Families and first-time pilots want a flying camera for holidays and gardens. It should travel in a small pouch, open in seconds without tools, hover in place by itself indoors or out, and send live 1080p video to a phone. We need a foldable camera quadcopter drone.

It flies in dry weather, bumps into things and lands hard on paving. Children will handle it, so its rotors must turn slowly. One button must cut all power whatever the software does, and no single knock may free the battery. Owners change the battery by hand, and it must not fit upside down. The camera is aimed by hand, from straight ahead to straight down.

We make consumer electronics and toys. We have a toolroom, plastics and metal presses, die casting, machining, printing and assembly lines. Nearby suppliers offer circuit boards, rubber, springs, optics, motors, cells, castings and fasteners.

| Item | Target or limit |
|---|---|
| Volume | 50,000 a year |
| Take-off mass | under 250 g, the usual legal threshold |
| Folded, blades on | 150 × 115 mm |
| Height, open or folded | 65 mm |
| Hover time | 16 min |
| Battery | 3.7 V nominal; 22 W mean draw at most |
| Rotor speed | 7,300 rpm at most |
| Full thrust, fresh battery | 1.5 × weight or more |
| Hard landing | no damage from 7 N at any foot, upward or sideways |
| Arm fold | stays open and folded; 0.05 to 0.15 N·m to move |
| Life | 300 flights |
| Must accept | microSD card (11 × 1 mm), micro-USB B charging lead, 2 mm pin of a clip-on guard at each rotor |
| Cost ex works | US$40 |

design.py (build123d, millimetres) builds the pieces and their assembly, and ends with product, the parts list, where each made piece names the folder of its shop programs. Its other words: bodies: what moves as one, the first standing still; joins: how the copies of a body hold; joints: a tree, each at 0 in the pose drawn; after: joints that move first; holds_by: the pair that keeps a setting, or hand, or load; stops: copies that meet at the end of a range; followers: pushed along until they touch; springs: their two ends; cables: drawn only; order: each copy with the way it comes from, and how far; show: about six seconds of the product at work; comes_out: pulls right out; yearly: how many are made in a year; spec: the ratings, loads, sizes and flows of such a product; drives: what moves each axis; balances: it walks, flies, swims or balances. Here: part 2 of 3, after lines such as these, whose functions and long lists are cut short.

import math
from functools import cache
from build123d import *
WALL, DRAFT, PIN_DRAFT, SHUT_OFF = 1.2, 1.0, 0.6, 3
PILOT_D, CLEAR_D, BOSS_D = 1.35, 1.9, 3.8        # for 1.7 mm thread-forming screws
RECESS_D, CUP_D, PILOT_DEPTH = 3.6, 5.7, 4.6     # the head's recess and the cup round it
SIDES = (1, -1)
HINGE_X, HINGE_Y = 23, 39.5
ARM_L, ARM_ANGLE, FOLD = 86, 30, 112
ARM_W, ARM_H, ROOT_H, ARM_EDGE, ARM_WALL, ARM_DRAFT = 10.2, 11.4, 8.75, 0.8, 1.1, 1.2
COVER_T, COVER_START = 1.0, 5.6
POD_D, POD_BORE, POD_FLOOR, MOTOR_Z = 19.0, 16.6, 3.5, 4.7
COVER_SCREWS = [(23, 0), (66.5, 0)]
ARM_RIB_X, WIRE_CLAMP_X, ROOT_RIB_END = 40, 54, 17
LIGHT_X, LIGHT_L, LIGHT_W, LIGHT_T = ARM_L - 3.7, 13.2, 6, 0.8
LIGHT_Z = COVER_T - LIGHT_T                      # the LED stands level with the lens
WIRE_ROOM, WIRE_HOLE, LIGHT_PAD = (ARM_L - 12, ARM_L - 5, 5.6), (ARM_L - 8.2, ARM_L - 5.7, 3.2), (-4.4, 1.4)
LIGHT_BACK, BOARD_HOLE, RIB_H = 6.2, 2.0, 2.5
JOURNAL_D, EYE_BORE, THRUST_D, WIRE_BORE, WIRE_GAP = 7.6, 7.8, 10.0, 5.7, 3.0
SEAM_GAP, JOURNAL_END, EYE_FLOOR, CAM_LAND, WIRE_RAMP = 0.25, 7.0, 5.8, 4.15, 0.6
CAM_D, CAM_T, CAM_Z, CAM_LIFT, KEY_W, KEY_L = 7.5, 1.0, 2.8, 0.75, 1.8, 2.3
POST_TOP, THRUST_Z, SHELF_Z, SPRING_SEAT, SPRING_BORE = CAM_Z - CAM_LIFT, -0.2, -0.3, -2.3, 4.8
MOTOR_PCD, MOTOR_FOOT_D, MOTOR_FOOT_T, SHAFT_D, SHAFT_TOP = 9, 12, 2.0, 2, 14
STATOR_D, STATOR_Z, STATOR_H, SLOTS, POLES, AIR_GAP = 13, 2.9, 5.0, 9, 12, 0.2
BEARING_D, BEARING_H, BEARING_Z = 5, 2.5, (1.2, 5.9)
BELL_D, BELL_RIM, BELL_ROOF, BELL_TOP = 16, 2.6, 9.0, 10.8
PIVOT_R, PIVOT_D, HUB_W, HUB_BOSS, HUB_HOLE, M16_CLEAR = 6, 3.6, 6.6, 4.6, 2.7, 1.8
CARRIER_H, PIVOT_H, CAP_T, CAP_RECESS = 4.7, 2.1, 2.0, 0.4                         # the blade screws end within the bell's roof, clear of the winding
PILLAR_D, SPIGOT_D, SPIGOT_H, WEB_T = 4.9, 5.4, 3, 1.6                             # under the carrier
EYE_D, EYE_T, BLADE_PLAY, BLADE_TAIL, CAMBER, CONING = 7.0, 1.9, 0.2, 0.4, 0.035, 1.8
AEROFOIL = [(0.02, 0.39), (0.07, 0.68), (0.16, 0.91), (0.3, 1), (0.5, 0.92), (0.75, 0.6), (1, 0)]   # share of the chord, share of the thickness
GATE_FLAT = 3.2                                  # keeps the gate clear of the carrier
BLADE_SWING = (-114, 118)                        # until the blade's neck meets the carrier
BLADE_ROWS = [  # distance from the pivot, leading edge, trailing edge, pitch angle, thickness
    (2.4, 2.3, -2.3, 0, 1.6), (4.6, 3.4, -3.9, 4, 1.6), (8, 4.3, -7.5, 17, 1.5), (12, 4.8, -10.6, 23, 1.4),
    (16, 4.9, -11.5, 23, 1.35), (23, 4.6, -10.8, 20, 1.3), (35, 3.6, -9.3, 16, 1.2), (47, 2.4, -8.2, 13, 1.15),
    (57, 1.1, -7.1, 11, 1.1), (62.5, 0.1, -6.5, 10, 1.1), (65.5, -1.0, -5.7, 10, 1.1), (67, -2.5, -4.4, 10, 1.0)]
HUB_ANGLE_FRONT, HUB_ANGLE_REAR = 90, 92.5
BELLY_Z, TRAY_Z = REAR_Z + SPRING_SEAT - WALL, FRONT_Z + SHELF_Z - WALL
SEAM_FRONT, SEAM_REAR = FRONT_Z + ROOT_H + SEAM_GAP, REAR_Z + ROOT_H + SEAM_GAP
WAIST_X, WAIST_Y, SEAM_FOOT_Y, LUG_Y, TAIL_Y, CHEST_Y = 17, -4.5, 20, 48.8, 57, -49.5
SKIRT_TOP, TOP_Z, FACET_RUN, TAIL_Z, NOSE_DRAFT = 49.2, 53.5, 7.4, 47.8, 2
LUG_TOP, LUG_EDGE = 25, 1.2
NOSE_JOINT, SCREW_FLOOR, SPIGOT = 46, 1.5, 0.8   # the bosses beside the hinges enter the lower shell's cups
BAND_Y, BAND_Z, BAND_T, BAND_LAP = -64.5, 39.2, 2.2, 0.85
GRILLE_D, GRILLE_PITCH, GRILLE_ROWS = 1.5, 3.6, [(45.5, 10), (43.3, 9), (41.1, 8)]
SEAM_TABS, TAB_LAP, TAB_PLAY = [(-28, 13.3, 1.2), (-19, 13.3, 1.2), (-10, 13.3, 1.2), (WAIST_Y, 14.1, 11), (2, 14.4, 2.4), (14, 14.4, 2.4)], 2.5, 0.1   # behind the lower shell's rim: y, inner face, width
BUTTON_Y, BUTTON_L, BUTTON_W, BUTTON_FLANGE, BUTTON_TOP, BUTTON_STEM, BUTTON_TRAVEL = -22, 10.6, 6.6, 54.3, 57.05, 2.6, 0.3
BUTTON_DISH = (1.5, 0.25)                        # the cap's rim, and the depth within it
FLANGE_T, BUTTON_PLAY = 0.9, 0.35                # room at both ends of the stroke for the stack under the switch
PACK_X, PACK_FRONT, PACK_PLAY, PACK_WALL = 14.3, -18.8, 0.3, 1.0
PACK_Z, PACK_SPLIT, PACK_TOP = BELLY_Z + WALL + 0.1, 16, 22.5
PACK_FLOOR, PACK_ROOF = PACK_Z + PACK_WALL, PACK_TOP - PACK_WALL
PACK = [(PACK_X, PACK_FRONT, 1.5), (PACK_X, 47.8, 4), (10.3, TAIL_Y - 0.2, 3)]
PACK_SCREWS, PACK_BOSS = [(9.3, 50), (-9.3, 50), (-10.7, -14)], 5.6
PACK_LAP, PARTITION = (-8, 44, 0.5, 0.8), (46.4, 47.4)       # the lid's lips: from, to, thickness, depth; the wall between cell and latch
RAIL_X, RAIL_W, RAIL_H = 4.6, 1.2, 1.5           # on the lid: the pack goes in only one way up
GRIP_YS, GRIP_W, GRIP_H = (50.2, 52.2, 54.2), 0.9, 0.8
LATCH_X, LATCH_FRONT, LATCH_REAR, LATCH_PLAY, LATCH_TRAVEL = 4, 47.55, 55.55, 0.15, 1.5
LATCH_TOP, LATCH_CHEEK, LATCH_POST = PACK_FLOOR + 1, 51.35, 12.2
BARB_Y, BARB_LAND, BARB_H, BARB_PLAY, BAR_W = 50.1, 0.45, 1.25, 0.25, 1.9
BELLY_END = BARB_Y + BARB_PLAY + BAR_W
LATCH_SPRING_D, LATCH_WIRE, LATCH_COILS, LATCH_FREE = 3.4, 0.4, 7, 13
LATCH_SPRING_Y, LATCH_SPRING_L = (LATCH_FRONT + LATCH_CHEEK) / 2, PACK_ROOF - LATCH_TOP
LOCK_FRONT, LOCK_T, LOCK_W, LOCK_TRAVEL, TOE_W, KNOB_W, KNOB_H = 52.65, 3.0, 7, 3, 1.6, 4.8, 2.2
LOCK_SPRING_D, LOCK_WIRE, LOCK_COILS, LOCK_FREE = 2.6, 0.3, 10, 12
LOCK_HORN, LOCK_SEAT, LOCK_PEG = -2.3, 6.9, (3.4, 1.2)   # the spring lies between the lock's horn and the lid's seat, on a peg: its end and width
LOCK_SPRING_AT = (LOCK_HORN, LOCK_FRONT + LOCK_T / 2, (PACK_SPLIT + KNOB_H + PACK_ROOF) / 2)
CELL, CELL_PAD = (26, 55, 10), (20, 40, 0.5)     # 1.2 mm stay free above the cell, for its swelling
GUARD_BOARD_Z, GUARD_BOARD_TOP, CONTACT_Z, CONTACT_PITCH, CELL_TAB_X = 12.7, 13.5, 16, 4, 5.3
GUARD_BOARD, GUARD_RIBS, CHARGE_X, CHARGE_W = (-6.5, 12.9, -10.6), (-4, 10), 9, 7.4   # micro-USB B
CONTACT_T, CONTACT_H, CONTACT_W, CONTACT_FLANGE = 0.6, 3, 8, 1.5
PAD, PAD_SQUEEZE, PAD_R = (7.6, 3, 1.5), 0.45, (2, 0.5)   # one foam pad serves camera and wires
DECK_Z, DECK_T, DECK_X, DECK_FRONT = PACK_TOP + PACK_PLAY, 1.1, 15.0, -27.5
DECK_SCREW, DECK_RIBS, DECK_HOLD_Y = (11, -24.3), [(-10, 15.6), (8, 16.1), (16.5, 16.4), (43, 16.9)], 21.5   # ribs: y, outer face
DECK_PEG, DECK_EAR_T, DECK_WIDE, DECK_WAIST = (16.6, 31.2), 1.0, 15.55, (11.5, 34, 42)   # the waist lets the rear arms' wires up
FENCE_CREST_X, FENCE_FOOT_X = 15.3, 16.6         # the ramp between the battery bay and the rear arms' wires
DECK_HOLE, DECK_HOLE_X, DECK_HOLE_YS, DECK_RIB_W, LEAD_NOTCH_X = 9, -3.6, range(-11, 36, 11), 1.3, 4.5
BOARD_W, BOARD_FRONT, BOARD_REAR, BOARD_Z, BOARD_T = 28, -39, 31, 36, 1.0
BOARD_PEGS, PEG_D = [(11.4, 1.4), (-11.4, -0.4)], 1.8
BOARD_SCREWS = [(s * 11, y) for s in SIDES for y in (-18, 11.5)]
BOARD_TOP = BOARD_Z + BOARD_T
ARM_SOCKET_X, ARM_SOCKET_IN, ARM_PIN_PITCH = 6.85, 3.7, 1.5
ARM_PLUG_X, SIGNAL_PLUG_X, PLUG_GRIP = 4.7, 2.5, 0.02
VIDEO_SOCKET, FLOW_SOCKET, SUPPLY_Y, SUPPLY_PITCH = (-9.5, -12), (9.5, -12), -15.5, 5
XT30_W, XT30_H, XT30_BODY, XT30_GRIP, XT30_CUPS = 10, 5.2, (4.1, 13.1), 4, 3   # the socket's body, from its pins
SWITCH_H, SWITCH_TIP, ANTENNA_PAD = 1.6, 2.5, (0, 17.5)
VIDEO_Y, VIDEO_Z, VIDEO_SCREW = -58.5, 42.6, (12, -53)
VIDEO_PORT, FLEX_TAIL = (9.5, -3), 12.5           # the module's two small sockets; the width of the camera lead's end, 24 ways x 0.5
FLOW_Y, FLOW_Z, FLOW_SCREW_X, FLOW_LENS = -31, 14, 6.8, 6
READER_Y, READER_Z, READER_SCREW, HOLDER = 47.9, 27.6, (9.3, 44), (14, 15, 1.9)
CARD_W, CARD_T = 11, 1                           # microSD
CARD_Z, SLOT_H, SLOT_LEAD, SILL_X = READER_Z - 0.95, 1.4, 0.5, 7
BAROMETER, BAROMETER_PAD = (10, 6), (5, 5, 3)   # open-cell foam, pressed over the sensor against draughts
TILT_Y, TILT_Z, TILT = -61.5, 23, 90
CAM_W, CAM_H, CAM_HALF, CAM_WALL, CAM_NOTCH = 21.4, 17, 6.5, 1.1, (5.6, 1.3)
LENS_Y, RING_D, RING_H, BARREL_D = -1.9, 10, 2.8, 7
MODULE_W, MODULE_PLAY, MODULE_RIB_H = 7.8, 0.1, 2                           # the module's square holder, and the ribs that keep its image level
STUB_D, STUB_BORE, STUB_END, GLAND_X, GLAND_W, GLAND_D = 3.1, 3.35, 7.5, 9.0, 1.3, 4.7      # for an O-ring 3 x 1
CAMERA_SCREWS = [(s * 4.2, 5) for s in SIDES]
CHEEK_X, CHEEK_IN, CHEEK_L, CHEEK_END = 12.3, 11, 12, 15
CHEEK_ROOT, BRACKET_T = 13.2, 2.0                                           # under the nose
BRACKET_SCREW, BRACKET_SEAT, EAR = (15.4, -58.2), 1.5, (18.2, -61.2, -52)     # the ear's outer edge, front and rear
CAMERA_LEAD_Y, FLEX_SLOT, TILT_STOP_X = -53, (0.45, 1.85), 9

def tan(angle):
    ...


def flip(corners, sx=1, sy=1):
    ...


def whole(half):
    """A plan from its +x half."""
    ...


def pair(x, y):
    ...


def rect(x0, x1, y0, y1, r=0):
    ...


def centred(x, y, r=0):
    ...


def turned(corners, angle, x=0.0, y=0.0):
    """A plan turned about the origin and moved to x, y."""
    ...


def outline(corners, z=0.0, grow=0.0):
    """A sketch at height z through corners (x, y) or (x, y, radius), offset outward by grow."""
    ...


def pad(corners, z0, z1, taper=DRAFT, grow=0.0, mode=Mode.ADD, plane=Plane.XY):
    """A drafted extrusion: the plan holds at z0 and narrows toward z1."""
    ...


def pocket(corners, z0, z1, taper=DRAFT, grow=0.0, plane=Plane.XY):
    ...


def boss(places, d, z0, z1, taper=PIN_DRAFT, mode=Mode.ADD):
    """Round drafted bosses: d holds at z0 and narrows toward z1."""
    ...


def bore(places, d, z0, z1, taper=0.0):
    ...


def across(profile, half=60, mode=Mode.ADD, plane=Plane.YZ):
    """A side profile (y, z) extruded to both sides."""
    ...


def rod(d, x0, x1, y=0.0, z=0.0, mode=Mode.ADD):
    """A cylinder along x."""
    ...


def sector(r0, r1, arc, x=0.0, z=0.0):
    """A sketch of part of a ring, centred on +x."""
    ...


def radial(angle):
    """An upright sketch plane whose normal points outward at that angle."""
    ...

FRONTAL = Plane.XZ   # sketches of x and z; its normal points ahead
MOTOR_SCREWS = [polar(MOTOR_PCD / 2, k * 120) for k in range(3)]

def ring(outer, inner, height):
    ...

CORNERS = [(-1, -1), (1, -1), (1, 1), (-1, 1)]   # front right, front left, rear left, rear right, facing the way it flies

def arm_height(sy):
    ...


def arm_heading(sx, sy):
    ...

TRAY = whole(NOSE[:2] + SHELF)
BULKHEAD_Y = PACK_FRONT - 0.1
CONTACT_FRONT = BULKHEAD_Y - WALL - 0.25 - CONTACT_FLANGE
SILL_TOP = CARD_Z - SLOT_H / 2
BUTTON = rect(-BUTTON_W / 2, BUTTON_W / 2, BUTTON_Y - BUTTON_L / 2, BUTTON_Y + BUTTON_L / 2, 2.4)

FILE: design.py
@cache
def make_power_button():
    """Built in its place: a flush cap, a flange under the spine, and a stem down to the switch."""
    with BuildPart() as button:
        pad(BUTTON, BUTTON_FLANGE + FLANGE_T, BUTTON_TOP, 2)
        chamfer(button.faces().sort_by(Axis.Z)[-1].edges(), 0.3)
        pocket(BUTTON, BUTTON_TOP, BUTTON_TOP - BUTTON_DISH[1], 30, -BUTTON_DISH[0])
        pad(BUTTON, BUTTON_FLANGE, BUTTON_FLANGE + FLANGE_T, 2, 0.9)
        boss([(0, BUTTON_Y)], BUTTON_STEM, BUTTON_FLANGE, BOARD_TOP + SWITCH_TIP)
    return button.part


def nose_wall(grow, mode=Mode.ADD, z0=TRAY_Z, z1=SEAM_FRONT + 2):
    return pad(TRAY, z1, z0, NOSE_DRAFT, grow + (z1 - SEAM_FRONT) * tan(NOSE_DRAFT), mode)


def band_end(z):
    """The y of the band's ends, which lean as the lower shell's notch does."""
    return BAND_Y - 0.1 + (z - BAND_Z) * tan(SHUT_OFF)


def behind_band(mode=Mode.ADD):
    return across([(band_end(0), 0), (0, 0), (0, 80), (band_end(80), 80)], mode=mode)


@cache
def make_nose_band():
    """The grille; its tongues lie behind the rims of both shells."""
    with BuildPart() as skin:
        nose_wall(0)
        pad(rect(-40, 40, BAND_Z, SEAM_FRONT - 0.1), -BAND_Y - 0.5, 80, PIN_DRAFT, mode=Mode.INTERSECT, plane=FRONTAL)
    with BuildPart() as band:
        nose_wall(-WALL - 0.1)
        pad(rect(-40, 40, BAND_Z - BAND_LAP, SEAM_FRONT + BAND_LAP), -BAND_Y - 0.5, 80, PIN_DRAFT, mode=Mode.INTERSECT, plane=FRONTAL)
        add(skin.part)
        nose_wall(-BAND_T - 0.05, Mode.SUBTRACT)
        behind_band(Mode.SUBTRACT)
        for z, count in GRILLE_ROWS:
            with BuildSketch(FRONTAL.offset(-BAND_Y)):
                with Locations((0, z)), GridLocations(GRILLE_PITCH, 1, count, 1):
                    Circle(GRILLE_D / 2)
            extrude(amount=12, mode=Mode.SUBTRACT)
    return band.part


DECK_END = TAIL_Y - WALL - 0.3
DECK = whole([(DECK_X, DECK_FRONT, 1.5), (DECK_X, WAIST_Y), (DECK_WIDE, 15), (DECK_WIDE, DECK_WAIST[1], 1), (*DECK_WAIST[:2], 1), (*DECK_WAIST[::2], 1),
              (DECK_X, DECK_WAIST[2]), (DECK_X, 44), (9.7, DECK_END, 2.5)])
RAIL_WAY = rect(RAIL_X - RAIL_W / 2 - 0.35, RAIL_X + RAIL_W / 2 + 0.35, PACK_FRONT - 0.1, TAIL_Y + 2)


@cache
def make_deck():
    """The roof of the battery bay, with a channel for the pack's rail, posts and pegs for the flight board, posts for the card reader and the sill of its slot.
    Two screws hold its front; two pegged ears, shut in under the lugs, hold its rear."""
    top, tail = DECK_Z + DECK_T, TAIL_Y - (CARD_Z - SEAM_REAR) * tan(DRAFT)
    (peg_x, peg_y), (rib_y, rib_x), (x, y0), (x1, y1) = DECK_PEG, DECK_RIBS[-1], BOARD_SCREWS[1], READER_SCREW
    with BuildPart() as deck:
        pad(DECK, DECK_Z, top, 2)
        for s in SIDES:
            pad(flip(rect(DECK_X - 1, peg_x + 1.7, peg_y - 1.8, peg_y + 1.8, 1), s), DECK_Z, DECK_Z + DECK_EAR_T, 2)
            pad(flip(rect(DECK_X - 1, rib_x, DECK_WAIST[2], rib_y + 0.8), s), DECK_Z, DECK_Z + DECK_EAR_T, 2)
            pad(flip(rect(SEAM_TABS[-1][1] - 1.3, SEAM_TABS[-1][1] - 0.15, SEAM_TABS[-1][0] - 1.5, DECK_HOLD_Y + 1.5), s), top, top + 2, 3)   # backs the upper shell's ribs
            pad(flip(rect(x - DECK_RIB_W / 2, x + DECK_RIB_W / 2, BOARD_SCREWS[0][1] + 1.6, y0 - 1.6), s), top, top + RIB_H)
            pad(flip(rect(x1 - DECK_RIB_W / 2, x1 + DECK_RIB_W / 2, y0 + 0.5, y1 - 1.2), s), top, top + RIB_H)
        boss(pair(*DECK_PEG), PEG_D, DECK_Z, DECK_Z - 2, 3)
        boss(BOARD_SCREWS, BOSS_D + 0.1, BOARD_Z, top, -1.5)
        bore(BOARD_SCREWS, PILOT_D + 0.05, BOARD_Z, BOARD_Z - PILOT_DEPTH, PIN_DRAFT)
        bore(BOARD_SCREWS, 2.4, DECK_Z, BOARD_Z - PILOT_DEPTH - 1, 2)
        boss(BOARD_PEGS, PEG_D + 0.8, BOARD_Z, top, -PIN_DRAFT)
        boss(BOARD_PEGS, PEG_D, BOARD_Z, BOARD_TOP)
        boss(BOARD_PEGS, PEG_D - 0.04, BOARD_TOP, BOARD_TOP + 0.6, 30)
        pad(rect(-LEAD_NOTCH_X, LEAD_NOTCH_X, BULKHEAD_Y - WALL - 0.1, BULKHEAD_Y - 0.1), DECK_Z, CONTACT_Z + 3.2, 0.6)
        boss(pair(*READER_SCREW), BOSS_D, READER_Z, top, -DRAFT)
        bore(pair(*READER_SCREW), PILOT_D + 0.05, READER_Z, DECK_Z, PIN_DRAFT)
        pad(rect(RAIL_WAY[0][0] - DECK_T, RAIL_WAY[1][0] + DECK_T, PACK_FRONT - 0.1 - DECK_T, DECK_END + 0.5), top, top + RAIL_H, 2)
        pad(rect(-SILL_X, SILL_X, DECK_END - 0.1, tail), DECK_Z, SILL_TOP, SHUT_OFF)
        across([(tail - SLOT_LEAD - 0.1, SILL_TOP), (tail, SILL_TOP), (tail, SILL_TOP - SLOT_LEAD - 0.1)], CARD_W / 2 + 0.2, Mode.SUBTRACT)
        pocket(RAIL_WAY, DECK_Z, DECK_Z + RAIL_H, SHUT_OFF)
        bore([(DECK_HOLE_X, y) for y in DECK_HOLE_YS], DECK_HOLE, DECK_Z, top)
        bore(pair(*DECK_SCREW), CLEAR_D, DECK_Z, top)
        pocket(rect(-LEAD_NOTCH_X, LEAD_NOTCH_X, DECK_FRONT - 2, BULKHEAD_Y - 2.6, 1), DECK_Z, top, 0)
    return deck.part


# ================================================================ propeller
HUB = centred(2 * PIVOT_R + HUB_W, HUB_W, HUB_W / 2)
PIVOTS = pair(PIVOT_R, 0)


@cache
def make_blade_carrier():
    """Stands on the bell, centred by the shaft; its two sleeves are the blades' pivots."""
    flange = CARRIER_H - WALL
    with BuildPart() as carrier:
        pad(HUB, CARRIER_H, flange, 5)
        boss(PIVOTS, PILLAR_D, flange, 0, 4)
        boss([(0, 0)], SPIGOT_D, flange, 0, 2)
        pad(centred(2 * PIVOT_R, WEB_T), flange, 0, DRAFT)
        boss(PIVOTS, PIVOT_D, CARRIER_H, CARRIER_H + PIVOT_H)
        boss([(0, 0)], HUB_BOSS, CARRIER_H, CARRIER_H + PIVOT_H)
        bore(PIVOTS, M16_CLEAR, CARRIER_H + PIVOT_H, 0, -0.5)
        bore([(0, 0)], SHAFT_D + 0.1, 0, CARRIER_H)
        bore([(0, 0)], HUB_HOLE, SPIGOT_H, CARRIER_H + PIVOT_H, -PIN_DRAFT)
        bore([(0, 0)], SHAFT_D + 0.7, 0, 0.3, 45)
    return carrier.part


@cache
def make_hub_cap():
    with BuildPart() as cap:
        pad(HUB, 0, CAP_T, 3)
        chamfer(cap.faces().sort_by(Axis.Z)[-1].edges(), 0.4)
        bore(PIVOTS, RECESS_D - 0.1, CAP_T - CAP_RECESS, CAP_T, -3)
        bore(PIVOTS, M16_CLEAR, 0, CAP_T)
        bore([(0, 0)], HUB_HOLE + 0.5, 0, CAP_T, -5)
    return cap.part


def mean_line(row, y):
    """The height of the blade's cambered mean line at y."""
    x, lead, trail, pitch, _ = row
    along = (y - trail) / (lead - trail)
    return max(x - EYE_D, 0) * tan(CONING) + y * tan(pitch) + 4 * CAMBER * (lead - trail) * along * (1 - along) * min(pitch / 15, 1)


def blade_section(row):
    """An aerofoil about the mean line: a round nose, thickest at 30% of the chord, and a thin tail. The neck at the eye stays full."""
    x, lead, trail, _, thick = row
    tail = BLADE_TAIL if x > EYE_D else 0.7 * thick
    depths = [(lead + along * (trail - lead), share * thick + (1 - share) * tail * (along > 0.3)) for along, share in AEROFOIL]
    top, under = ([Vector(x, y, mean_line(row, y) + s * t / 2) for y, t in depths] for s in SIDES)
    steps = [0.3 * math.sqrt(along) + along for along, _ in AEROFOIL]
    skin = Edge.make_spline([*top[::-1], Vector(x, lead, mean_line(row, lead)), *under], parameters=[*(-s for s in steps[::-1]), 0, *steps])
    return Face(Wire([skin, Edge.make_line(under[-1], top[-1])]))


@cache
def make_blade_a():
    """Turns anticlockwise; z = 0 is the middle of its eye."""
    with BuildPart() as blade:
        loft([blade_section(row) for row in BLADE_ROWS])
        boss([(0, 0)], EYE_D, -EYE_T / 2, EYE_T / 2, 0)
        bore([(0, 0)], PIVOT_D + BLADE_PLAY, -EYE_T, EYE_T)
        pocket(rect(-EYE_D, -GATE_FLAT, -EYE_D, EYE_D), -EYE_T, EYE_T, 0)
    return blade.part


@cache
def make_blade_b():
    with BuildPart() as blade:
        add(mirror(make_blade_a(), Plane.XZ, mode=Mode.PRIVATE))
    return blade.part


# ================================================================ motor, a bought outrunner 1305
@cache
def make_motor_base():
    with BuildPart() as base:
        boss([(0, 0)], MOTOR_FOOT_D, 0, MOTOR_FOOT_T, 0)
        boss([(0, 0)], BEARING_D + 1, 0, BEARING_Z[1] + BEARING_H, 0)
        bore([(0, 0)], BEARING_D, 0, BEARING_Z[0] + BEARING_H)
        bore([(0, 0)], BEARING_D, BEARING_Z[1], BELL_ROOF)
        bore([(0, 0)], BEARING_D - 0.8, 0, BELL_ROOF)
        bore(MOTOR_SCREWS, 1.6, 0, MOTOR_FOOT_T)
        pocket(rect(-7, -4.4, -1.5, 1.5), 0, MOTOR_FOOT_T, 0)
    return base.part


@cache
def make_motor_stator():
    with BuildPart() as stator:
        with BuildSketch(Plane.XY.offset(STATOR_Z)):
            Circle(STATOR_D / 2)
            Circle(STATOR_D / 2 - 0.5, mode=Mode.SUBTRACT)
            with PolarLocations(STATOR_D / 2, SLOTS, 180 / SLOTS):
                Rectangle(2, 1, mode=Mode.SUBTRACT)
            with PolarLocations(4.8, SLOTS):
                Rectangle(2.8, 1.1)
            Circle(3.7)
            Circle((BEARING_D + 1) / 2, mode=Mode.SUBTRACT)
        extrude(amount=STATOR_H)
    return stator.part


@cache
def make_motor_winding():
    with BuildPart() as winding:
        for k in range(SLOTS):
            plane = radial(k * 360 / SLOTS)
            pad(rect(-1.25, 1.25, STATOR_Z - 0.7, STATOR_Z + STATOR_H + 0.7, 0.8), 3.75, 5.8, 0, plane=plane)
            pocket(rect(-0.55, 0.55, STATOR_Z, STATOR_Z + STATOR_H), 3, 6, 0, plane=plane)
        extrude(sector(3.2, 4.0, 340, z=STATOR_Z - 0.6), 0.5, (0, 0, 1))
    return winding.part


@cache
def make_motor_bell():
    """The spoked bell with its shaft; two tapped holes take the propeller."""
    inner = STATOR_D / 2 + AIR_GAP + 0.7
    with BuildPart() as bell:
        boss([(0, 0)], BELL_D, BELL_RIM, BELL_TOP, 0)
        chamfer(bell.faces().sort_by(Axis.Z)[-1].edges(), 0.4)
        bore([(0, 0)], 2 * inner, BELL_RIM, BELL_ROOF)
        for angle in (60, 120, 240, 300):
            extrude(sector(3.2, 6.6, 44, z=BELL_ROOF).rotate(Axis.Z, angle), BELL_TOP - BELL_ROOF, (0, 0, 1), mode=Mode.SUBTRACT)
        boss([(0, 0)], 2.8, BEARING_Z[1] + BEARING_H, BELL_ROOF, 0)
        boss([(0, 0)], SHAFT_D, BEARING_Z[0], SHAFT_TOP, 0)
        boss([(0, 0)], 1.5, 0.7, BEARING_Z[0], 0)
        boss([(0, 0)], SHAFT_D, 0.3, 0.75, 0)
        bore(PIVOTS, 1.6, BELL_ROOF, BELL_TOP)
    return bell.part


@cache
def make_motor_magnets():
    inner = STATOR_D / 2 + AIR_GAP
    with BuildPart() as magnets:
        add(ring(2 * inner + 1.4, 2 * inner, STATOR_H + 0.4).moved(Pos(Z=STATOR_Z - 0.2)))
        with Locations((0, 0, STATOR_Z + STATOR_H / 2)), PolarLocations(inner, POLES):
            Box(0.9, 0.6, STATOR_H + 1, mode=Mode.SUBTRACT)
    return magnets.part


@cache
def make_motor_bearing():
    return ring(BEARING_D, SHAFT_D + 0.02, BEARING_H)


@cache
def make_motor_clip():
    with BuildPart() as clip:
        add(ring(3.6, 1.5, 0.4))
        pocket(rect(0, 3, -0.6, 0.6), 0, 0.4, 0)
    return clip.part


# ================================================================ camera
CAM_PLAN = whole([(CAM_NOTCH[0] - 0.8, CAM_NOTCH[1] - CAM_H / 2), (CAM_NOTCH[0], -CAM_H / 2), (CAM_W / 2, -CAM_H / 2, 1.6), (CAM_W / 2, CAM_H / 2, 1.6)])


def camera_cup(way):
    """Half of the housing, with half of each trunnion socket and its O-ring groove."""
    pad(CAM_PLAN, 0, way * (CAM_HALF - 0.4))
    pad(CAM_PLAN, way * (CAM_HALF - 0.4), way * CAM_HALF, 45, -(CAM_HALF - 0.4) * tan(DRAFT))
    pocket(CAM_PLAN, 0, way * (CAM_HALF - CAM_WALL), DRAFT, -CAM_WALL)
    for s in SIDES:
        pad(flip(rect(STUB_END - 0.1, CAM_W / 2 - 0.5, -3.4, 3.4), s), 0, way * (CAM_HALF - 0.8), -DRAFT)
        rod(STUB_BORE, s * (STUB_END - 1), s * CAM_W, mode=Mode.SUBTRACT)
        rod(GLAND_D, s * (GLAND_X - GLAND_W / 2), s * (GLAND_X + GLAND_W / 2), mode=Mode.SUBTRACT)


@cache
def make_camera_front():
    seat, flank = CAM_HALF - CAM_WALL, (MODULE_W + MODULE_PLAY) / 2
    with BuildPart() as shell:
        camera_cup(1)
        for s in SIDES:   # a rib with a lead-in on each flank of the module
            rib = flip(rect(flank, flank + CAM_WALL, CAM_NOTCH[1] + (CAM_WALL - CAM_H) / 2, LENS_Y + MODULE_W / 2), s)
            pad(rib, seat, seat - MODULE_RIB_H, PIN_DRAFT)
            pad(rib, seat - MODULE_RIB_H, seat - MODULE_RIB_H - 0.5, 30, -MODULE_RIB_H * tan(PIN_DRAFT))
        boss([(0, LENS_Y)], RING_D, CAM_HALF - 0.5, CAM_HALF + RING_H, 4)
        bore([(0, LENS_Y)], BARREL_D + 0.15, CAM_HALF + RING_H, CAM_HALF - CAM_WALL, -PIN_DRAFT)
        boss(CAMERA_SCREWS, BOSS_D, 0, CAM_HALF - 0.8, -PIN_DRAFT)
        for x, y in CAMERA_SCREWS:
            pad(rect(x - 1.5, x + 1.5, y, CAM_H / 2 - 0.6), 0, CAM_HALF - 0.8, -PIN_DRAFT)
        bore(CAMERA_SCREWS, PILOT_D, 0, PILOT_DEPTH)
    return shell.part


@cache
def make_camera_back():
    with BuildPart() as shell:
        camera_cup(-1)
        boss(CAMERA_SCREWS, CUP_D - 0.1, 0, 0.8 - CAM_HALF, -PIN_DRAFT)
        bore(CAMERA_SCREWS, RECESS_D - 0.1, -WALL, -CAM_HALF, -PIN_DRAFT)
        bore(CAMERA_SCREWS, CLEAR_D, 0, -WALL)
        for s in SIDES:
            pad(flip(rect(2.5, 3.7, LENS_Y - 3, LENS_Y + 2), s), PAD_SQUEEZE - PAD[2], 0.8 - CAM_HALF, -PIN_DRAFT)
        pocket(rect(-FLEX_TAIL / 2 - 0.4, FLEX_TAIL / 2 + 0.4, *FLEX_SLOT, 0.4), -CAM_HALF, CAM_WALL - CAM_HALF, 0)
    return shell.part


@cache
def make_camera_module():
    with BuildPart() as module:
        pad(rect(-4, 4, LENS_Y - 4, LENS_Y + 4), 0, 1, 0)
        pad(turned(centred(MODULE_W, MODULE_W, 0.5), 0, y=LENS_Y), 1, CAM_HALF - CAM_WALL, 0)
        boss([(0, LENS_Y)], BARREL_D, 1, CAM_HALF + RING_H - 1, 0)
    return module.part


@cache
def make_camera_lens():
    with BuildPart() as lens:
        with BuildSketch(Plane.XZ):
            with BuildLine():
                Polyline((0, 1.5), (0, 0), (BARREL_D / 2, 0), (BARREL_D / 2, 0.5))
                RadiusArc((BARREL_D / 2, 0.5), (0, 1.5), -6.6)
            make_face()
        revolve(axis=Axis.Z)
    return lens.part


def stub_window(z):
    """The opening over a trunnion, through which the mould forms its upper half; it widens upward."""
    wide = STUB_D / 2 + 0.1 + (z - TILT_Z) * tan(3)
    return rect(STUB_END - 0.1 - (z - TILT_Z) * tan(3), CHEEK_IN + 0.3, TILT_Y - wide, TILT_Y + wide)

@cache
def make_camera_bracket():
    """Built in its place: a plate with two ears that are screwed from below, and two cheeks with the trunnions."""
    under, front, rear = TRAY_Z - BRACKET_T, TILT_Y - CHEEK_L / 2, TILT_Y + CHEEK_L / 2
    lean, (ear_x, ear_front, ear_rear) = (under - CHEEK_END) * tan(PIN_DRAFT), EAR
    with BuildPart() as bracket:
        pad([(0, front), (CHEEK_ROOT, front), (CHEEK_ROOT, ear_front), (ear_x, ear_front, 1.5), (ear_x, ear_rear, 1.5),
             (TILT_STOP_X + 1.8, ear_rear, 0.5), (TILT_STOP_X + 1.8, rear), (0, rear)], TRAY_Z, under, 0)
        loft([outline(stub_window(z), z) for z in (under, TRAY_Z)], mode=Mode.SUBTRACT)
        loft([outline(rect(CHEEK_IN, CHEEK_ROOT, front, rear), under), outline(rect(CHEEK_IN + lean, CHEEK_X, front + lean, rear - lean), CHEEK_END)])
        loft([outline(rect(CAM_W / 2 + 0.2 + (z - TILT_Z) * tan(PIN_DRAFT), CHEEK_X - 0.6, *(c[1] for c in stub_window(z)[1:3])), z) for z in (TILT_Z, TRAY_Z)])
        rod(STUB_D, STUB_END, CHEEK_X - 0.6, TILT_Y, TILT_Z)
        bore([BRACKET_SCREW], RECESS_D - 0.1, under, TRAY_Z - BRACKET_SEAT)
        bore([BRACKET_SCREW], CLEAR_D, under, TRAY_Z)
        mirror(about=Plane.YZ)
    return bracket.part


# ================================================================ battery, built in its place
LATCH_PLAN = rect(-LATCH_X, LATCH_X, LATCH_FRONT, LATCH_REAR)
LATCH_SEAT = [(0, LATCH_SPRING_Y)]
KNOB_SLOT = rect(-KNOB_W / 2, KNOB_W / 2 + LOCK_TRAVEL, TAIL_Y - 2, TAIL_Y + 1)
CONTACT_PORT, CHARGE_PORT = (rect(x - w / 2 - 0.1, x + w / 2 + 0.1, PACK_FRONT - 1, PACK_FRONT + 2) for x, w in ((0, CONTACT_W), (CHARGE_X, CHARGE_W)))


def pack_half(outer, inner):
    """Half of the case, from the split to that outer face: walls, grip ribs on the tail's flanks, the partition behind the cell, and the screws' bosses."""
    (x0, y0, _), (x1, y1, _) = PACK[1:]
    pad(whole(PACK), PACK_SPLIT, outer, PIN_DRAFT)
    pocket(whole(PACK), PACK_SPLIT, inner, PIN_DRAFT, -PACK_WALL)
    for y in GRIP_YS:
        flank = x0 + (y - y0) * (x1 - x0) / (y1 - y0)
        for s in SIDES:
            pad(flip(rect(flank - 0.6, flank + GRIP_H, y - GRIP_W / 2, y + GRIP_W / 2), s), PACK_SPLIT, outer, PIN_DRAFT)
    pad(rect(PACK_WALL / 2 - PACK_X, PACK_X - PACK_WALL / 2, *PARTITION), inner, PACK_SPLIT, 0.5, 0.03)
    boss(PACK_SCREWS, PACK_BOSS, PACK_SPLIT, inner, -PIN_DRAFT)


def pack_lip(s):
    start, end, thick, _ = PACK_LAP
    return flip(rect(PACK_X - PACK_WALL, PACK_X - PACK_WALL + thick, start, end), s)


@cache
def make_battery_base():
    """The lower half of the case: shut under the cell, with a window for the latch behind the partition."""
    board_left, _, board_end = GUARD_BOARD
    with BuildPart() as base:
        pack_half(PACK_Z, PACK_FLOOR)
        pocket(LATCH_PLAN, PACK_Z, PACK_FLOOR, 0, LATCH_PLAY - 0.04)
        bore(PACK_SCREWS, RECESS_D - 0.1, PACK_SPLIT - SCREW_FLOOR, PACK_Z, -PIN_DRAFT)
        bore(PACK_SCREWS, CLEAR_D, PACK_Z, PACK_SPLIT)
        for s in SIDES:
            pocket(pack_lip(s), PACK_SPLIT - PACK_LAP[3] - 0.1, PACK_SPLIT, -2, 0.02)
        for x in GUARD_RIBS:
            pad(rect(x - 0.55, x + 0.55, PACK_FRONT + 0.5, board_end + 0.5), PACK_FLOOR, GUARD_BOARD_Z)
        pad(rect(board_left, PACK_X - PACK_WALL / 2, board_end + 0.1, board_end + 1.2), PACK_FLOOR, GUARD_BOARD_TOP + 0.7, PIN_DRAFT)   # keeps the plugs' push off the cell
        for port in (CONTACT_PORT, CHARGE_PORT):
            pocket(port, GUARD_BOARD_Z + 0.7, PACK_SPLIT, -2)
    return base.part


@cache
def make_battery_lid():
    """The upper half: the rail outside; inside, the latch's guides and spring seat, and the seat of the lock's spring."""
    guide, side = LATCH_CHEEK + LATCH_PLAY, LATCH_X + LATCH_PLAY
    with BuildPart() as lid:
        pack_half(PACK_TOP, PACK_ROOF)
        bore(PACK_SCREWS, PILOT_D, PACK_SPLIT, PACK_SPLIT + PILOT_DEPTH)
        pad(rect(RAIL_X - RAIL_W / 2, RAIL_X + RAIL_W / 2, PACK_FRONT + 0.3, PACK[2][1] - 0.3), PACK_TOP, PACK_TOP + RAIL_H, 2)
        pad(rect(-PACK_SCREWS[0][0] + 1, PACK_SCREWS[0][0] - 1, guide, LOCK_FRONT - 0.1), PACK_ROOF, PACK_SPLIT, 0.5)
        for s in SIDES:
            pad(pack_lip(s), PACK_SPLIT, PACK_SPLIT - PACK_LAP[3], 0)
            pad(flip(rect(side, side + PACK_WALL, PARTITION[1] - 0.3, guide + 0.3), s), PACK_ROOF, PACK_SPLIT, 0.5)
        boss(LATCH_SEAT, LATCH_SPRING_D - 2 * LATCH_WIRE - 0.2, PACK_ROOF, PACK_ROOF - 3, 8)
        pad(rect(LOCK_SEAT, LOCK_SEAT + 1, LOCK_FRONT - 0.25, TAIL_Y - 1), PACK_ROOF, PACK_SPLIT + KNOB_H, 0.5)
        pocket(KNOB_SLOT, PACK_SPLIT, PACK_SPLIT + KNOB_H + 0.2, 0)
        pocket(CONTACT_PORT, PACK_SPLIT, CONTACT_Z + 2.6, 2)
    return lid.part


@cache
def make_battery_latch():
    """A sprung plunger in the pack's tail: its barb drops before the belly's cross bar, and its thumb pad lies behind that, flush with the belly."""
    with BuildPart() as latch:
        pad(LATCH_PLAN, PACK_FLOOR, PACK_Z, 0)
        pad(rect(-LATCH_X - 1, LATCH_X + 1, LATCH_FRONT, LATCH_REAR), PACK_FLOOR, LATCH_TOP, 0)
        across([(LATCH_FRONT, PACK_Z), (BARB_Y - BARB_LAND, PACK_Z - BARB_H), (BARB_Y, PACK_Z - BARB_H), (BARB_Y, PACK_Z)], LATCH_X)
        pad(rect(-LATCH_X, LATCH_X, BELLY_END + BARB_PLAY, LATCH_REAR, 0.6), PACK_Z, BELLY_Z, 5)
        for s in SIDES:
            pad(flip(rect(LATCH_X - 1.2, LATCH_X, LATCH_FRONT, LATCH_CHEEK), s), LATCH_TOP, PACK_ROOF - LATCH_TRAVEL, 0.5)
        boss(LATCH_SEAT, LATCH_SPRING_D - 2 * LATCH_WIRE - 0.2, LATCH_TOP, LATCH_TOP + 3, 3)
        pad(rect(-TOE_W / 2, TOE_W / 2, LOCK_FRONT + 0.2, LATCH_REAR - 0.2), LATCH_TOP, LATCH_POST, 2)
    return latch.part


@cache
def make_latch_spring():
    return ring(LATCH_SPRING_D, LATCH_SPRING_D - 2 * LATCH_WIRE, LATCH_SPRING_L)


@cache
def make_lock_spring():
    return ring(LOCK_SPRING_D, LOCK_SPRING_D - 2 * LOCK_WIRE, LOCK_SEAT - LOCK_HORN)


@cache
def make_battery_lock():
    """A slider in the pack's tail: as drawn its toe stands over the latch's post. A spring on its peg pushes it back there."""
    front, rear, top = -LOCK_FRONT, -LOCK_FRONT - LOCK_T, PACK_SPLIT + KNOB_H
    (_, y, z), (end, width) = LOCK_SPRING_AT, LOCK_PEG
    with BuildPart() as lock:
        pad(whole([(TOE_W / 2, LATCH_POST + 0.3), (TOE_W / 2, PACK_SPLIT - 1.5), (LOCK_W / 2, PACK_SPLIT - 1.5, 0.5), (LOCK_W / 2, top, 0.5)]), rear, front, 0, plane=FRONTAL)
        pad(rect(-LOCK_W / 2, LOCK_HORN, PACK_SPLIT + 0.4, PACK_ROOF - 0.3), rear, front, 0, plane=FRONTAL)
        pad(rect(LOCK_HORN - 0.1, end, z - width / 2, z + width / 2), -y - width / 2, width / 2 - y, 0, plane=FRONTAL)
        pad(rect(-KNOB_W / 2, KNOB_W / 2, PACK_SPLIT, top, 0.4), rear, -TAIL_Y - 0.9, 0, plane=FRONTAL)
    return lock.part


def block(x, y, z, r=0):
    with BuildPart() as piece:
        extrude(outline(centred(x, y, r)), z, (0, 0, 1))
    return piece.part


@cache
def make_cell():
    with BuildPart() as cell:
        add(block(*CELL))
        fillet(cell.edges().filter_by(Axis.Y), 2)
    return cell.part


@cache
def make_cell_pad():
    return block(*CELL_PAD, PAD_R[0])


@cache
def make_foam_pad():
    return block(*PAD, PAD_R[1])


@cache
def make_cell_guard():
    """The cell's protection and charging board, with its two-way receptacle and a micro-USB socket."""
    top, (left, right, rear), usb = GUARD_BOARD_TOP, GUARD_BOARD, rect(CHARGE_X - CHARGE_W / 2, CHARGE_X + CHARGE_W / 2, PACK_FRONT + 0.1, PACK_FRONT + 5.8)
    with BuildPart() as guard:
        pad(rect(left, right, PACK_FRONT + 1.2, rear), GUARD_BOARD_Z, top, 0)
        pad(rect(-CONTACT_W / 2, CONTACT_W / 2, PACK_FRONT, rear - 0.9), top, CONTACT_Z + 2.5, 0)
        pad(usb, top, top + 2.4, 0)
        pocket(turned(usb, 0, y=-1.7), top + 0.3, top + 2.1, 0, -0.3)
        for x, _ in pair(CONTACT_PITCH / 2, 0):
            pocket(rect(x - CONTACT_T / 2, x + CONTACT_T / 2, PACK_FRONT, PACK_FRONT + 5), CONTACT_Z - CONTACT_H / 2 - 0.1, CONTACT_Z + CONTACT_H / 2 + 0.1, 0)
            mouth = rect(x - CONTACT_T / 2, x + CONTACT_T / 2, CONTACT_Z - CONTACT_H / 2, CONTACT_Z + CONTACT_H / 2)
            pocket(mouth, -PACK_FRONT, -PACK_FRONT - 0.5, 45, 0.55, FRONTAL)
    return guard.part


@cache
def make_contact_block():
    """Two blades in a housing whose flange slides down between the bulkhead and two buttresses."""
    front = CONTACT_FRONT + CONTACT_FLANGE
    with BuildPart() as contact:
        pad(rect(-5, 5, front, BULKHEAD_Y), CONTACT_Z - 3, CONTACT_Z + 3, 0)
        pad(rect(-6.5, 6.5, CONTACT_FRONT, front), CONTACT_Z - 3, CONTACT_Z + 3, 0)
        for x, _ in pair(CONTACT_PITCH / 2, 0):
            pad(rect(x - CONTACT_T / 2, x + CONTACT_T / 2, front - 4.5, PACK_FRONT + 4.5), CONTACT_Z - CONTACT_H / 2, CONTACT_Z + CONTACT_H / 2, 0)
    return contact.part


# ================================================================ boards and plugs
BOARD_PLAN = rect(-BOARD_W / 2, BOARD_W / 2, BOARD_FRONT, BOARD_REAR, 1)


@cache
def make_flight_board():
    """Screwed hard onto its posts, since the button presses on it; the inertial sensor's filters take out the rotors' hum."""
    with BuildPart() as board:
        extrude(outline(BOARD_PLAN), BOARD_T, (0, 0, 1))
        bore(BOARD_SCREWS + BOARD_PEGS, BOARD_HOLE, 0, BOARD_T)
    return board.part


def xt30_key(grow=0.0):
    """The section of the plug's nose, with two cut corners on its minus side."""
    x, z = XT30_W / 2 - 0.6 + grow, XT30_H / 2 - 0.6 + grow
    return [(x, -z), (x, z), (1.2 - x, z), (-x, z - 1.2), (-x, 1.2 - z), (1.2 - x, -z)]


@cache
def make_supply_socket():
    """Amass XT30PW-M, about the middle of its pins' bend; its mouth looks along +y."""
    start, end = XT30_BODY
    with BuildPart() as socket:
        pad(centred(XT30_W, XT30_H), -start, -end, 0, plane=FRONTAL)
        pocket(xt30_key(), -end, 5.5 - end, 0, plane=FRONTAL)
        for x, _ in pair(SUPPLY_PITCH / 2, 0):
            pad(rect(x - 0.8, x + 0.8, -0.8, start), -0.8, 0.8, 0)
        boss(pair(SUPPLY_PITCH / 2, 0), 1.5, 0, XT30_H / 2, 0)
    return socket.part


@cache
def make_supply_plug():
    """Amass XT30U-F on the contact block's leads, in the socket's coordinates."""
    end = XT30_BODY[1]
    with BuildPart() as plug:
        pad(xt30_key(PLUG_GRIP), -end, 5.4 - end, 0, plane=FRONTAL)
        pad(centred(XT30_W, XT30_H - 0.2, 0.5), -end, -end - XT30_GRIP, 0, plane=FRONTAL)
        with BuildSketch(FRONTAL.offset(-end - XT30_GRIP)):
            with Locations(*pair(SUPPLY_PITCH / 2, 0)):
                Circle(1.3)
        extrude(amount=-XT30_CUPS)
    return plug.part


@cache
def make_arm_socket():
    """Molex Pico-Lock 1.5 mm, five ways; its mouth looks along -y."""
    with BuildPart() as socket:
        pad(rect(-6.1, 6.1, -3.3, 2.7), 0, 2, 0)
        pocket(rect(-ARM_PLUG_X, ARM_PLUG_X, -3.3, 1.4), 0.25, 1.75, 0)
        pocket(rect(3.2, 4.2, -3.3, 1.4), 1.75, 2, 0)
    return socket.part


@cache
def make_arm_plug():
    with BuildPart() as plug:
        pad(rect(-ARM_PLUG_X - PLUG_GRIP, ARM_PLUG_X + PLUG_GRIP, -3.3, 1.4), 0.25, 1.75, 0)
        pad(rect(3.25, 4.15, -3.3, 1.4), 1.75, 2, 0)
        pad(rect(-5.4, 5.4, -5, -3.3), 0.1, 2, 0)
    return plug.part


@cache
def make_signal_socket():
    """JST SH 1.0 mm, four ways, upright."""
    with BuildPart() as socket:
        pad(rect(-3, 3, -1, 1.9), 0, 4.25, 0)
        pocket(rect(-SIGNAL_PLUG_X, SIGNAL_PLUG_X, -0.5, 1.4), 1, 4.25, 0)
        pocket(rect(1.2, 1.9, 1.4, 1.9), 1, 4.25, 0)
    return socket.part


@cache
def make_signal_plug():
    with BuildPart() as plug:
        pad(rect(-SIGNAL_PLUG_X - PLUG_GRIP, SIGNAL_PLUG_X + PLUG_GRIP, -0.5, 1.4), 1, 4.25, 0)
        pad(rect(1.25, 1.85, 1.4, 1.9), 1, 4.25, 0)
        pad(rect(-3, 3, -0.9, 1.9), 4.25, 5.6, 0)
    return plug.part


@cache
def make_switch():
    with BuildPart() as switch:
        pad(rect(-2.1, 2.1, -1.6, 1.6), 0, SWITCH_H, 0)
        bore([(0, 0)], 2.3, 0.5, SWITCH_H)
    return switch.part


@cache
def make_switch_plunger():
    with BuildPart() as plunger:
        boss([(0, 0)], 2.2, 0.5 + BUTTON_TRAVEL, SWITCH_TIP, 0)
    return plunger.part


@cache
def make_video_board():
    """A bought Wi-Fi video module, with its shield can, two small sockets and, at its rear edge, the flip-lock socket for the camera's lead."""
    with BuildPart() as board:
        pad(rect(-14.8, 14.8, -10.2, 10.2, 2), 0, 1, 0)
        pad(rect(-6.5, 6.5, -8.5, 3.5), 1, 3.4, 0)
        for x, y in pair(*VIDEO_PORT):
            pad(rect(x - 1.5, x + 1.5, y - 3, y + 3), 1, 4, 0)
        pad(rect(-FLEX_TAIL / 2 - 1.5, FLEX_TAIL / 2 + 1.5, 5.7, 9.7), 1, 3, 0)
        pad(rect(-6, 6, -9, 1), -1.2, 0, 0)
        bore(pair(VIDEO_SCREW[0], VIDEO_SCREW[1] - VIDEO_Y), BOARD_HOLE, 0, 1)
    return board.part


@cache
def make_flow_camera():
    """A bought optical flow module; its lens looks down."""
    with BuildPart() as module:
        pad(rect(-9.2, 9.2, -4.5, 4.5, 1), 0, 1, 0)
        pad(rect(-3.5, 3.5, -3.5, 3.5), -2.5, 0, 0)
        boss([(0, 0)], FLOW_LENS, 0, BELLY_Z + 0.4 - FLOW_Z, 0)
        bore([(0, 0)], 3, BELLY_Z - FLOW_Z, BELLY_Z + 1 - FLOW_Z)
        pad(rect(-3, 3, -4, -1), 1, 3, 0)
        bore(pair(FLOW_SCREW_X, 0), BOARD_HOLE, 0, 1)
    return module.part


@cache
def make_card_reader():
    """A bought board with a push-push microSD holder on its underside; the mouth looks astern."""
    (width, length, height), (x, y) = HOLDER, READER_SCREW
    with BuildPart() as reader:
        pad(centred(width + 0.4, length), 0, 1, 0)
        pad(rect(-x - 2, x + 2, y - READER_Y - 2.2, y - READER_Y + 2.2, 1), 0, 1, 0)
        pad(centred(width, length), -height, 0, 0)
        pocket(rect(-CARD_W / 2 - 0.1, CARD_W / 2 + 0.1, 2 - length / 2, length), -0.4 - CARD_T - 0.1, -0.4, 0)
        pocket(rect(-CARD_W / 2, CARD_W / 2, -0.45 - CARD_T, -0.45), -length / 2, 0.4 - length / 2, 30, 0.28, FRONTAL)
        pad(rect(-4, 4, -4, -1), 1, 4, 0)
        bore(pair(x, y - READER_Y), BOARD_HOLE, 0, 1)
    return reader.part


@cache
def make_barometer_pad():
    return block(*BAROMETER_PAD, PAD_R[1])


# ================================================================ screws and rings
def pan_screw(d, length, head_d, head_h, point):
    with BuildPart() as screw:
        boss([(0, 0)], head_d, 0, head_h, 0)
        fillet(screw.faces().sort_by(Axis.Z)[-1].edges(), 0.7)
        boss([(0, 0)], d, 0, point - length, 0)
        boss([(0, 0)], d, point - length, -length, 27)
        with Locations((0, 0, head_h)):
            Box(1.7, 0.4, 1.4, mode=Mode.SUBTRACT)
            Box(0.4, 1.7, 1.4, mode=Mode.SUBTRACT)
    return screw.part


@cache
def make_screw():
    return pan_screw(1.7, 5, 3.2, 1.4, 1.36)


@cache
def make_motor_screw():
    return pan_screw(1.6, 3, 3.2, 1.3, 0.2)


@cache
def make_blade_screw():
    return pan_screw(1.6, 10, 3.2, 1.3, 0.2)


@cache
def make_friction_ring():
    with BuildPart() as o_ring:
        Torus(2, 0.5)
    return o_ring.part


# ================================================================ places
NAMES = dict(zip(CORNERS, ("front right", "front left", "rear left", "rear right")))
FRONT, REAR = CORNERS[:2], CORNERS[2:]
UPSIDE_DOWN = Rot(180, 0, 0)
CARRIER_Z = BELL_TOP
BLADE_Z, CAP_Z = CARRIER_Z + CARRIER_H + PIVOT_H / 2, CARRIER_Z + CARRIER_H + PIVOT_H
HINGE = {(sx, sy): Location((sx * HINGE_X, sy * HINGE_Y, arm_height(sy))) for sx, sy in CORNERS}
ARM = {c: HINGE[c] * Rot(Z=arm_heading(*c)) for c in CORNERS}
MOTOR = {c: ARM[c] * Pos(ARM_L, 0, MOTOR_Z) for c in CORNERS}
ROTOR = {(sx, sy): MOTOR[sx, sy] * Rot(Z=sx * sy * (HUB_ANGLE_FRONT if sy < 0 else HUB_ANGLE_REAR)) for sx, sy in CORNERS}
BLADES = {c: [ROTOR[c] * Rot(Z=turn) * Pos(PIVOT_R, 0, BLADE_Z) for turn in (0, 180)] for c in CORNERS}
SOCKET = {(sx, sy): Location((sx * ARM_SOCKET_X, BOARD_FRONT + ARM_SOCKET_IN if sy < 0 else BOARD_REAR - ARM_SOCKET_IN, BOARD_TOP), (0, 0, 90 + 90 * sy)) for sx, sy in CORNERS}
SIGNAL = [Location((*at, BOARD_TOP)) for at in (VIDEO_SOCKET, FLOW_SOCKET)]
CAMERA = Location((0, TILT_Y, TILT_Z), (90, 0, 0))
SWITCH = Location((0, BUTTON_Y, BOARD_TOP))
SUPPLY = Location((0, SUPPLY_Y, BOARD_Z - XT30_H / 2))


def spot(place, x=0.0, y=0.0, z=0.0):
    return [round(v, 3) for v in (place * Pos(x, y, z)).position]


def copies(name, count, each=0):
    """The names of count copies, or of the each-th set of count."""
    return [f"{name}-{each * count + k + 1}" for k in range(count)]


def lead(d, finish, points):
    """A cable through (body, place, point, direction), the last two as seen from the place."""
    way = lambda place, v: [round(a - b, 3) for a, b in zip(spot(place, *v), spot(place))]
    return {"d": d, "finish": finish, "through": [[body, spot(place, *at), way(place, v)] for body, place, at, v in points]}


def arm_leads(c):
    """Three phase wires and two light wires, each of its own colour: along the channel, under its clamp, into the eye, round the hinge screw
    (phases on one side, lights on the other), out through the journal's slit, and in a slack loop to the arm's plug.
    The plug's housing takes their crimped terminals on the bench, so that the arm comes to the body wired and tested."""
    sx, sy = c
    arm, here, z, hand, inward, leads = f"{NAMES[c]} arm", Location(), arm_height(sy), sx * sy, (-1, 0, 0), []
    for pin, (k, colour) in enumerate([(-1, "blue"), (0, "yellow"), (1, "white"), (-0.5, "red"), (0.5, "black")]):
        phase = pin < 3
        side, lift = (2.9, 0) if phase else (-2.9, 0.55)
        if phase:
            run = [((ARM_L - 5.6, 0.95 * k, MOTOR_Z + 2.3), (-0.3, 0, -1)), ((ARM_L - 6.6, 0.95 * k, MOTOR_Z), (-0.4, 0, -1)), ((ARM_L - 9.5, 0.95 * k, 2.3), inward)]
        else:
            run = [((LIGHT_X + LIGHT_PAD[0], 2 * k * LIGHT_PAD[1], LIGHT_Z + LIGHT_T), (0, 0, 1)), ((LIGHT_X - 7, 4.4 * k, 2.4), inward), ((LIGHT_X - 11, 1.4 * k - 1.4, 3.6 + k), (-1, -0.4, 0.5))]
        inner, outer = (((x, side, 4.8 + 0.9 * k), inward) for x, _ in COVER_SCREWS)
        run += [outer, ((WIRE_CLAMP_X, 0.5 * side + 0.9 * k, COVER_T + 0.6), inward), inner]
        run += [((x, 0.9 * k, EYE_FLOOR - WIRE_RAMP + 0.45 + lift), inward) for x in (ROOT_RIB_END - 1, JOURNAL_D / 2)]
        if phase:
            run += [((2.4, 0.6 * k - 0.7 * hand, EYE_FLOOR + 0.55), (-1, -hand, 0.4)), ((0, -hand * (2.3 - 0.4 * abs(k)), EYE_FLOOR + 1.2 + 0.7 * hand * k), inward)]
        else:
            run += [((0, hand * 2, EYE_FLOOR + 1.2 + k), inward)]
        y, pin_x = sy * (HINGE_Y + (0.9 * hand * k - 0.4 if phase else 1.3)), 2 * k * ARM_PIN_PITCH
        x, level = spot(SOCKET[c], pin_x)[0], z + ROOT_H + 1.6 + (0 if phase else 1.2 * k)
        inside = [((sx * (HINGE_X - 1.2), sy * (HINGE_Y - 1.9), z + EYE_FLOOR + 1.3 + 0.7 * hand * k), (-sx, 0.6 * sy, 0.2))] if phase else []
        inside += [((sx * (HINGE_X - 2.7), y, level - 1.8), (-0.6 * sx, 0, 1)), ((sx * (HINGE_X - 5.5), y, level), (-sx, 0, 0.2))]
        if sy < 0:
            inside += [((sx * 14.5, y, level + 0.4), (-sx, 0, 0)), ((x, BOARD_FRONT - 6.5, BOARD_TOP + 5), (0, 0, -1))]
        else:
            inside += [((sx * (FENCE_CREST_X + 0.2), y + (0 if phase else k), (PACK_TOP + LUG_TOP - WALL) / 2), (-sx, 0, 1)), ((x, BOARD_REAR + 10, BOARD_TOP - 1), (0, -0.15, 1))]
        leads.append(lead(0.85 if phase else 0.5, f"{colour} rubber", [(arm, ARM[c], *p) for p in run] + [("body", here, *p) for p in inside] + [("body", SOCKET[c], (pin_x, -5, 1), (0, 1, 0))]))
    return leads


def body_lead(d, finish, points):
    return lead(d, finish, [("body", Location(), *p) for p in points])


UP, DOWN, AHEAD, ASTERN = (0, 0, 1), (0, 0, -1), (0, -1, 0), (0, 1, 0)

# ================================================================ product
MOTOR_NAME = "brushless outrunner motor 1305, 3100 KV, 0.35 ohm, 3.7 V, 3 A, 9 slots, 12 poles, sensorless"
CELL_NAME = "LiPo cell 3.7 V 1.6 Ah 15 C with protection board, thermistor and USB charger"
CAMERA_NAME = "camera module 1080p, 2 MP, 95 degree M7 lens"
SWITCH_NAME = "tactile switch PTS810, 4.2 x 3.2 x 2.5, 1.6 N"
GREY, DARK, BLACK, BLUE = "#515358 plastic", "#36373a plastic", "#1d1d1f plastic", "#5a94dc plastic"
MOTOR_PARTS = ("Motor base", "Motor stator", "Motor winding", "Motor bell", "Motor magnets", "Motor clip")
ARM_COPY = dict(zip(CORNERS, ("Arm A-1", "Arm B-1", "Arm A-2", "Arm B-2")))
COVER_COPY = dict(zip(CORNERS, copies("Leg cover", 2) + copies("Foot cover", 2)))
LIGHT_COPY = dict(zip(CORNERS, copies("Green light board", 2) + copies("Red light board", 2)))
BLADE_COPIES = dict(zip(CORNERS, (copies(name, 2) for name in ("Front blade A", "Front blade B", "Rear blade A", "Rear blade B"))))


def moulded(folder, finish, material="ABS"):
    return {"folder": folder, "material": material, "finish": finish}


def tapped(places, z0, z1):
    return [{"male": False, "d": 1.6, "pitch": 0.35, "from": [x, y, z0], "to": [x, y, z1]} for x, y in places]


def stowed(c):
    """Both blades of a rotor laid back along its arm."""
    return {f"{NAMES[c]} blade 1": 90, f"{NAMES[c]} blade 2": -90}


def folded(c):
    return {**stowed(c), f"{NAMES[c]} fold": FOLD}


def put(names, way=UP, travel=20):
    return {"put": [names] if isinstance(names, str) else names, "from": list(way), "travel": travel}


bodies, joints, stops, followers, springs, drives, joins, arm_steps, rotor_steps = {"body": ["Lower shell-1"]}, [], [], [], [], [], [], [], []
for k, c in enumerate(CORNERS):
    name, n, spin = NAMES[c], k + 1, [0, 0, c[0] * c[1]]
    motor = [f"{part}-{n}" for part in MOTOR_PARTS] + copies("Motor bearing", 2, k)
    turning = [f"{part}-{n}" for part in MOTOR_PARTS[3:]]
    bodies[f"{name} arm"] = [ARM_COPY[c], COVER_COPY[c], LIGHT_COPY[c], f"Light lens-{n}", f"Wire pad-{n}", f"Leg screw-{n}", *copies("Cover screw", 2, k), *copies("Motor screw, nylon patch", 3, k),
                             *(part for part in motor if part not in turning)]
    bodies[f"{name} rotor"] = [*turning, f"Blade carrier-{n}", f"Hub cap-{n}", *copies("Blade screw, thread lock", 2, k)]
    bodies[f"{name} cam"] = [f"Detent cam-{n}"]
    joints += [{"name": f"{name} fold", "type": "hinge", "on": "body", "moves": f"{name} arm", "at": spot(HINGE[c]), "axis": [0, 0, -spin[2]], "range": [0, FOLD], "lifted": True,
                "after": {**(folded((c[0], 1)) if c in FRONT else {}), **stowed(c)}, "holds_by": [f"Detent cam-{n}", ARM_COPY[c]]},
               {"name": f"{name} detent", "type": "slide", "on": "body", "moves": f"{name} cam", "at": spot(HINGE[c]), "axis": [0, 0, 1], "range": [-CAM_LIFT, 0.3]},
               {"name": f"{name} rotor", "type": "hinge", "on": f"{name} arm", "moves": f"{name} rotor", "at": spot(MOTOR[c]), "axis": spin}]
    for b, (copy, place) in enumerate(zip(BLADE_COPIES[c], BLADES[c])):
        bodies[f"{name} blade {b + 1}"] = [copy]
        joints.append({"name": f"{name} blade {b + 1}", "type": "hinge", "on": f"{name} rotor", "moves": f"{name} blade {b + 1}", "at": spot(place), "axis": spin, "range": BLADE_SWING})
    stops += [{"joint": f"{name} fold", "at": at, "between": [ARM_COPY[c], "Lower shell-1"]} for at in (0, FOLD)]
    followers.append({"joint": f"{name} detent", "between": [f"Detent cam-{n}", ARM_COPY[c]], "toward": 1})
    springs.append({"copy": f"Detent spring-{n}", "from": ["body", spot(HINGE[c], z=SPRING_SEAT)], "to": [f"{name} cam", spot(HINGE[c], z=CAM_Z)]})
    drives.append({"joint": f"{name} rotor", "by": [f"Motor stator-{n}", f"Motor bell-{n}"], "rated": 0.006, "peak": 0.0085, "speed": 43800, "brake": False})
    joins += [[f"Wire pad-{n}", COVER_COPY[c], "glue"], [f"Arm socket-{n}", "Flight board-1", "solder"],
              [f"Arm plug-{n}", f"Arm socket-{n}", "press"]]
    arm_steps += [{"group": f"{name} cover", "steps": [{"put": [COVER_COPY[c]]}, put(f"Wire pad-{n}")]},
                  {"group": f"{name} arm", "steps": [{"put": [ARM_COPY[c]]}, put(motor), put(copies("Motor screw, nylon patch", 3, k), DOWN), put(f"Light lens-{n}", DOWN),
                                                     put(LIGHT_COPY[c], DOWN), put(f"@{name} cover", DOWN), put([*copies("Cover screw", 2, k), f"Leg screw-{n}"], DOWN, 45)]}]
    rotor_steps += [put(f"Blade carrier-{n}"), put(BLADE_COPIES[c]), put(f"Hub cap-{n}"), put(copies("Blade screw, thread lock", 2, k))]

product = {
    "name": "Folding camera quadcopter drone",
    "yearly": 50000,
    "pieces": {
        "Lower shell": moulded("lower_shell", DARK),
        "Upper shell": moulded("upper_shell", GREY),
        "Spine cover": moulded("spine_cover", GREY),
        "Nose band": moulded("nose_band", GREY),
        "Power button": moulded("power_button", GREY),
        "Deck": moulded("deck", BLACK),
        "Arm A": moulded("arm_a", DARK),
        "Arm B": moulded("arm_b", DARK),
        "Leg cover": moulded("leg_cover", BLACK),
        "Foot cover": moulded("foot_cover", DARK),
        "Light lens": moulded("light_lens", "#e4e8ec clear plastic", "PC"),
        "Detent cam": moulded("detent_cam", "white plastic", "acetal (POM)"),
        "Blade carrier": moulded("blade_carrier", BLACK, "PA6-GF30"),
        "Hub cap": moulded("hub_cap", DARK, "PA6-GF30"),
        "Front blade A": moulded("blade_a", BLUE, "PA6"),
        "Front blade B": moulded("blade_b", BLUE, "PA6"),
        "Rear blade A": moulded("blade_a", DARK, "PA6"),
        "Rear blade B": moulded("blade_b", DARK, "PA6"),
        "Camera bracket": moulded("camera_bracket", BLACK),
        "Camera front": moulded("camera_front", DARK),
        "Camera back": moulded("camera_back", DARK),
        "Battery base": moulded("battery_base", DARK),
        "Battery lid": moulded("battery_lid", DARK),
        "Battery latch": moulded("battery_latch", GREY, "acetal (POM)"),
        "Battery lock": moulded("battery_lock", GREY, "acetal (POM)"),
        "Cell pad": {"folder": "cell_pad", "material": "foam", "finish": "black foam"},
        "Camera pad": {"folder": "foam_pad", "material": "foam", "finish": "black foam"},
        "Wire pad": {"folder": "foam_pad", "material": "foam", "finish": "black foam"},
        "Barometer pad": {"folder": "barometer_pad", "material": "foam", "finish": "black foam"},
        "Detent spring": {"folder": "detent_spring", "material": "spring steel", "finish": "steel"},
        "Latch spring": {"folder": "latch_spring", "material": "spring steel", "finish": "steel"},
        "Lock spring": {"folder": "lock_spring", "material": "spring steel", "finish": "steel"},
        "Flight board": {"folder": "flight_board", "material": "FR4", "finish": "green"},
        "Green light board": {"folder": "green_light_board", "material": "FR4", "finish": "green"},
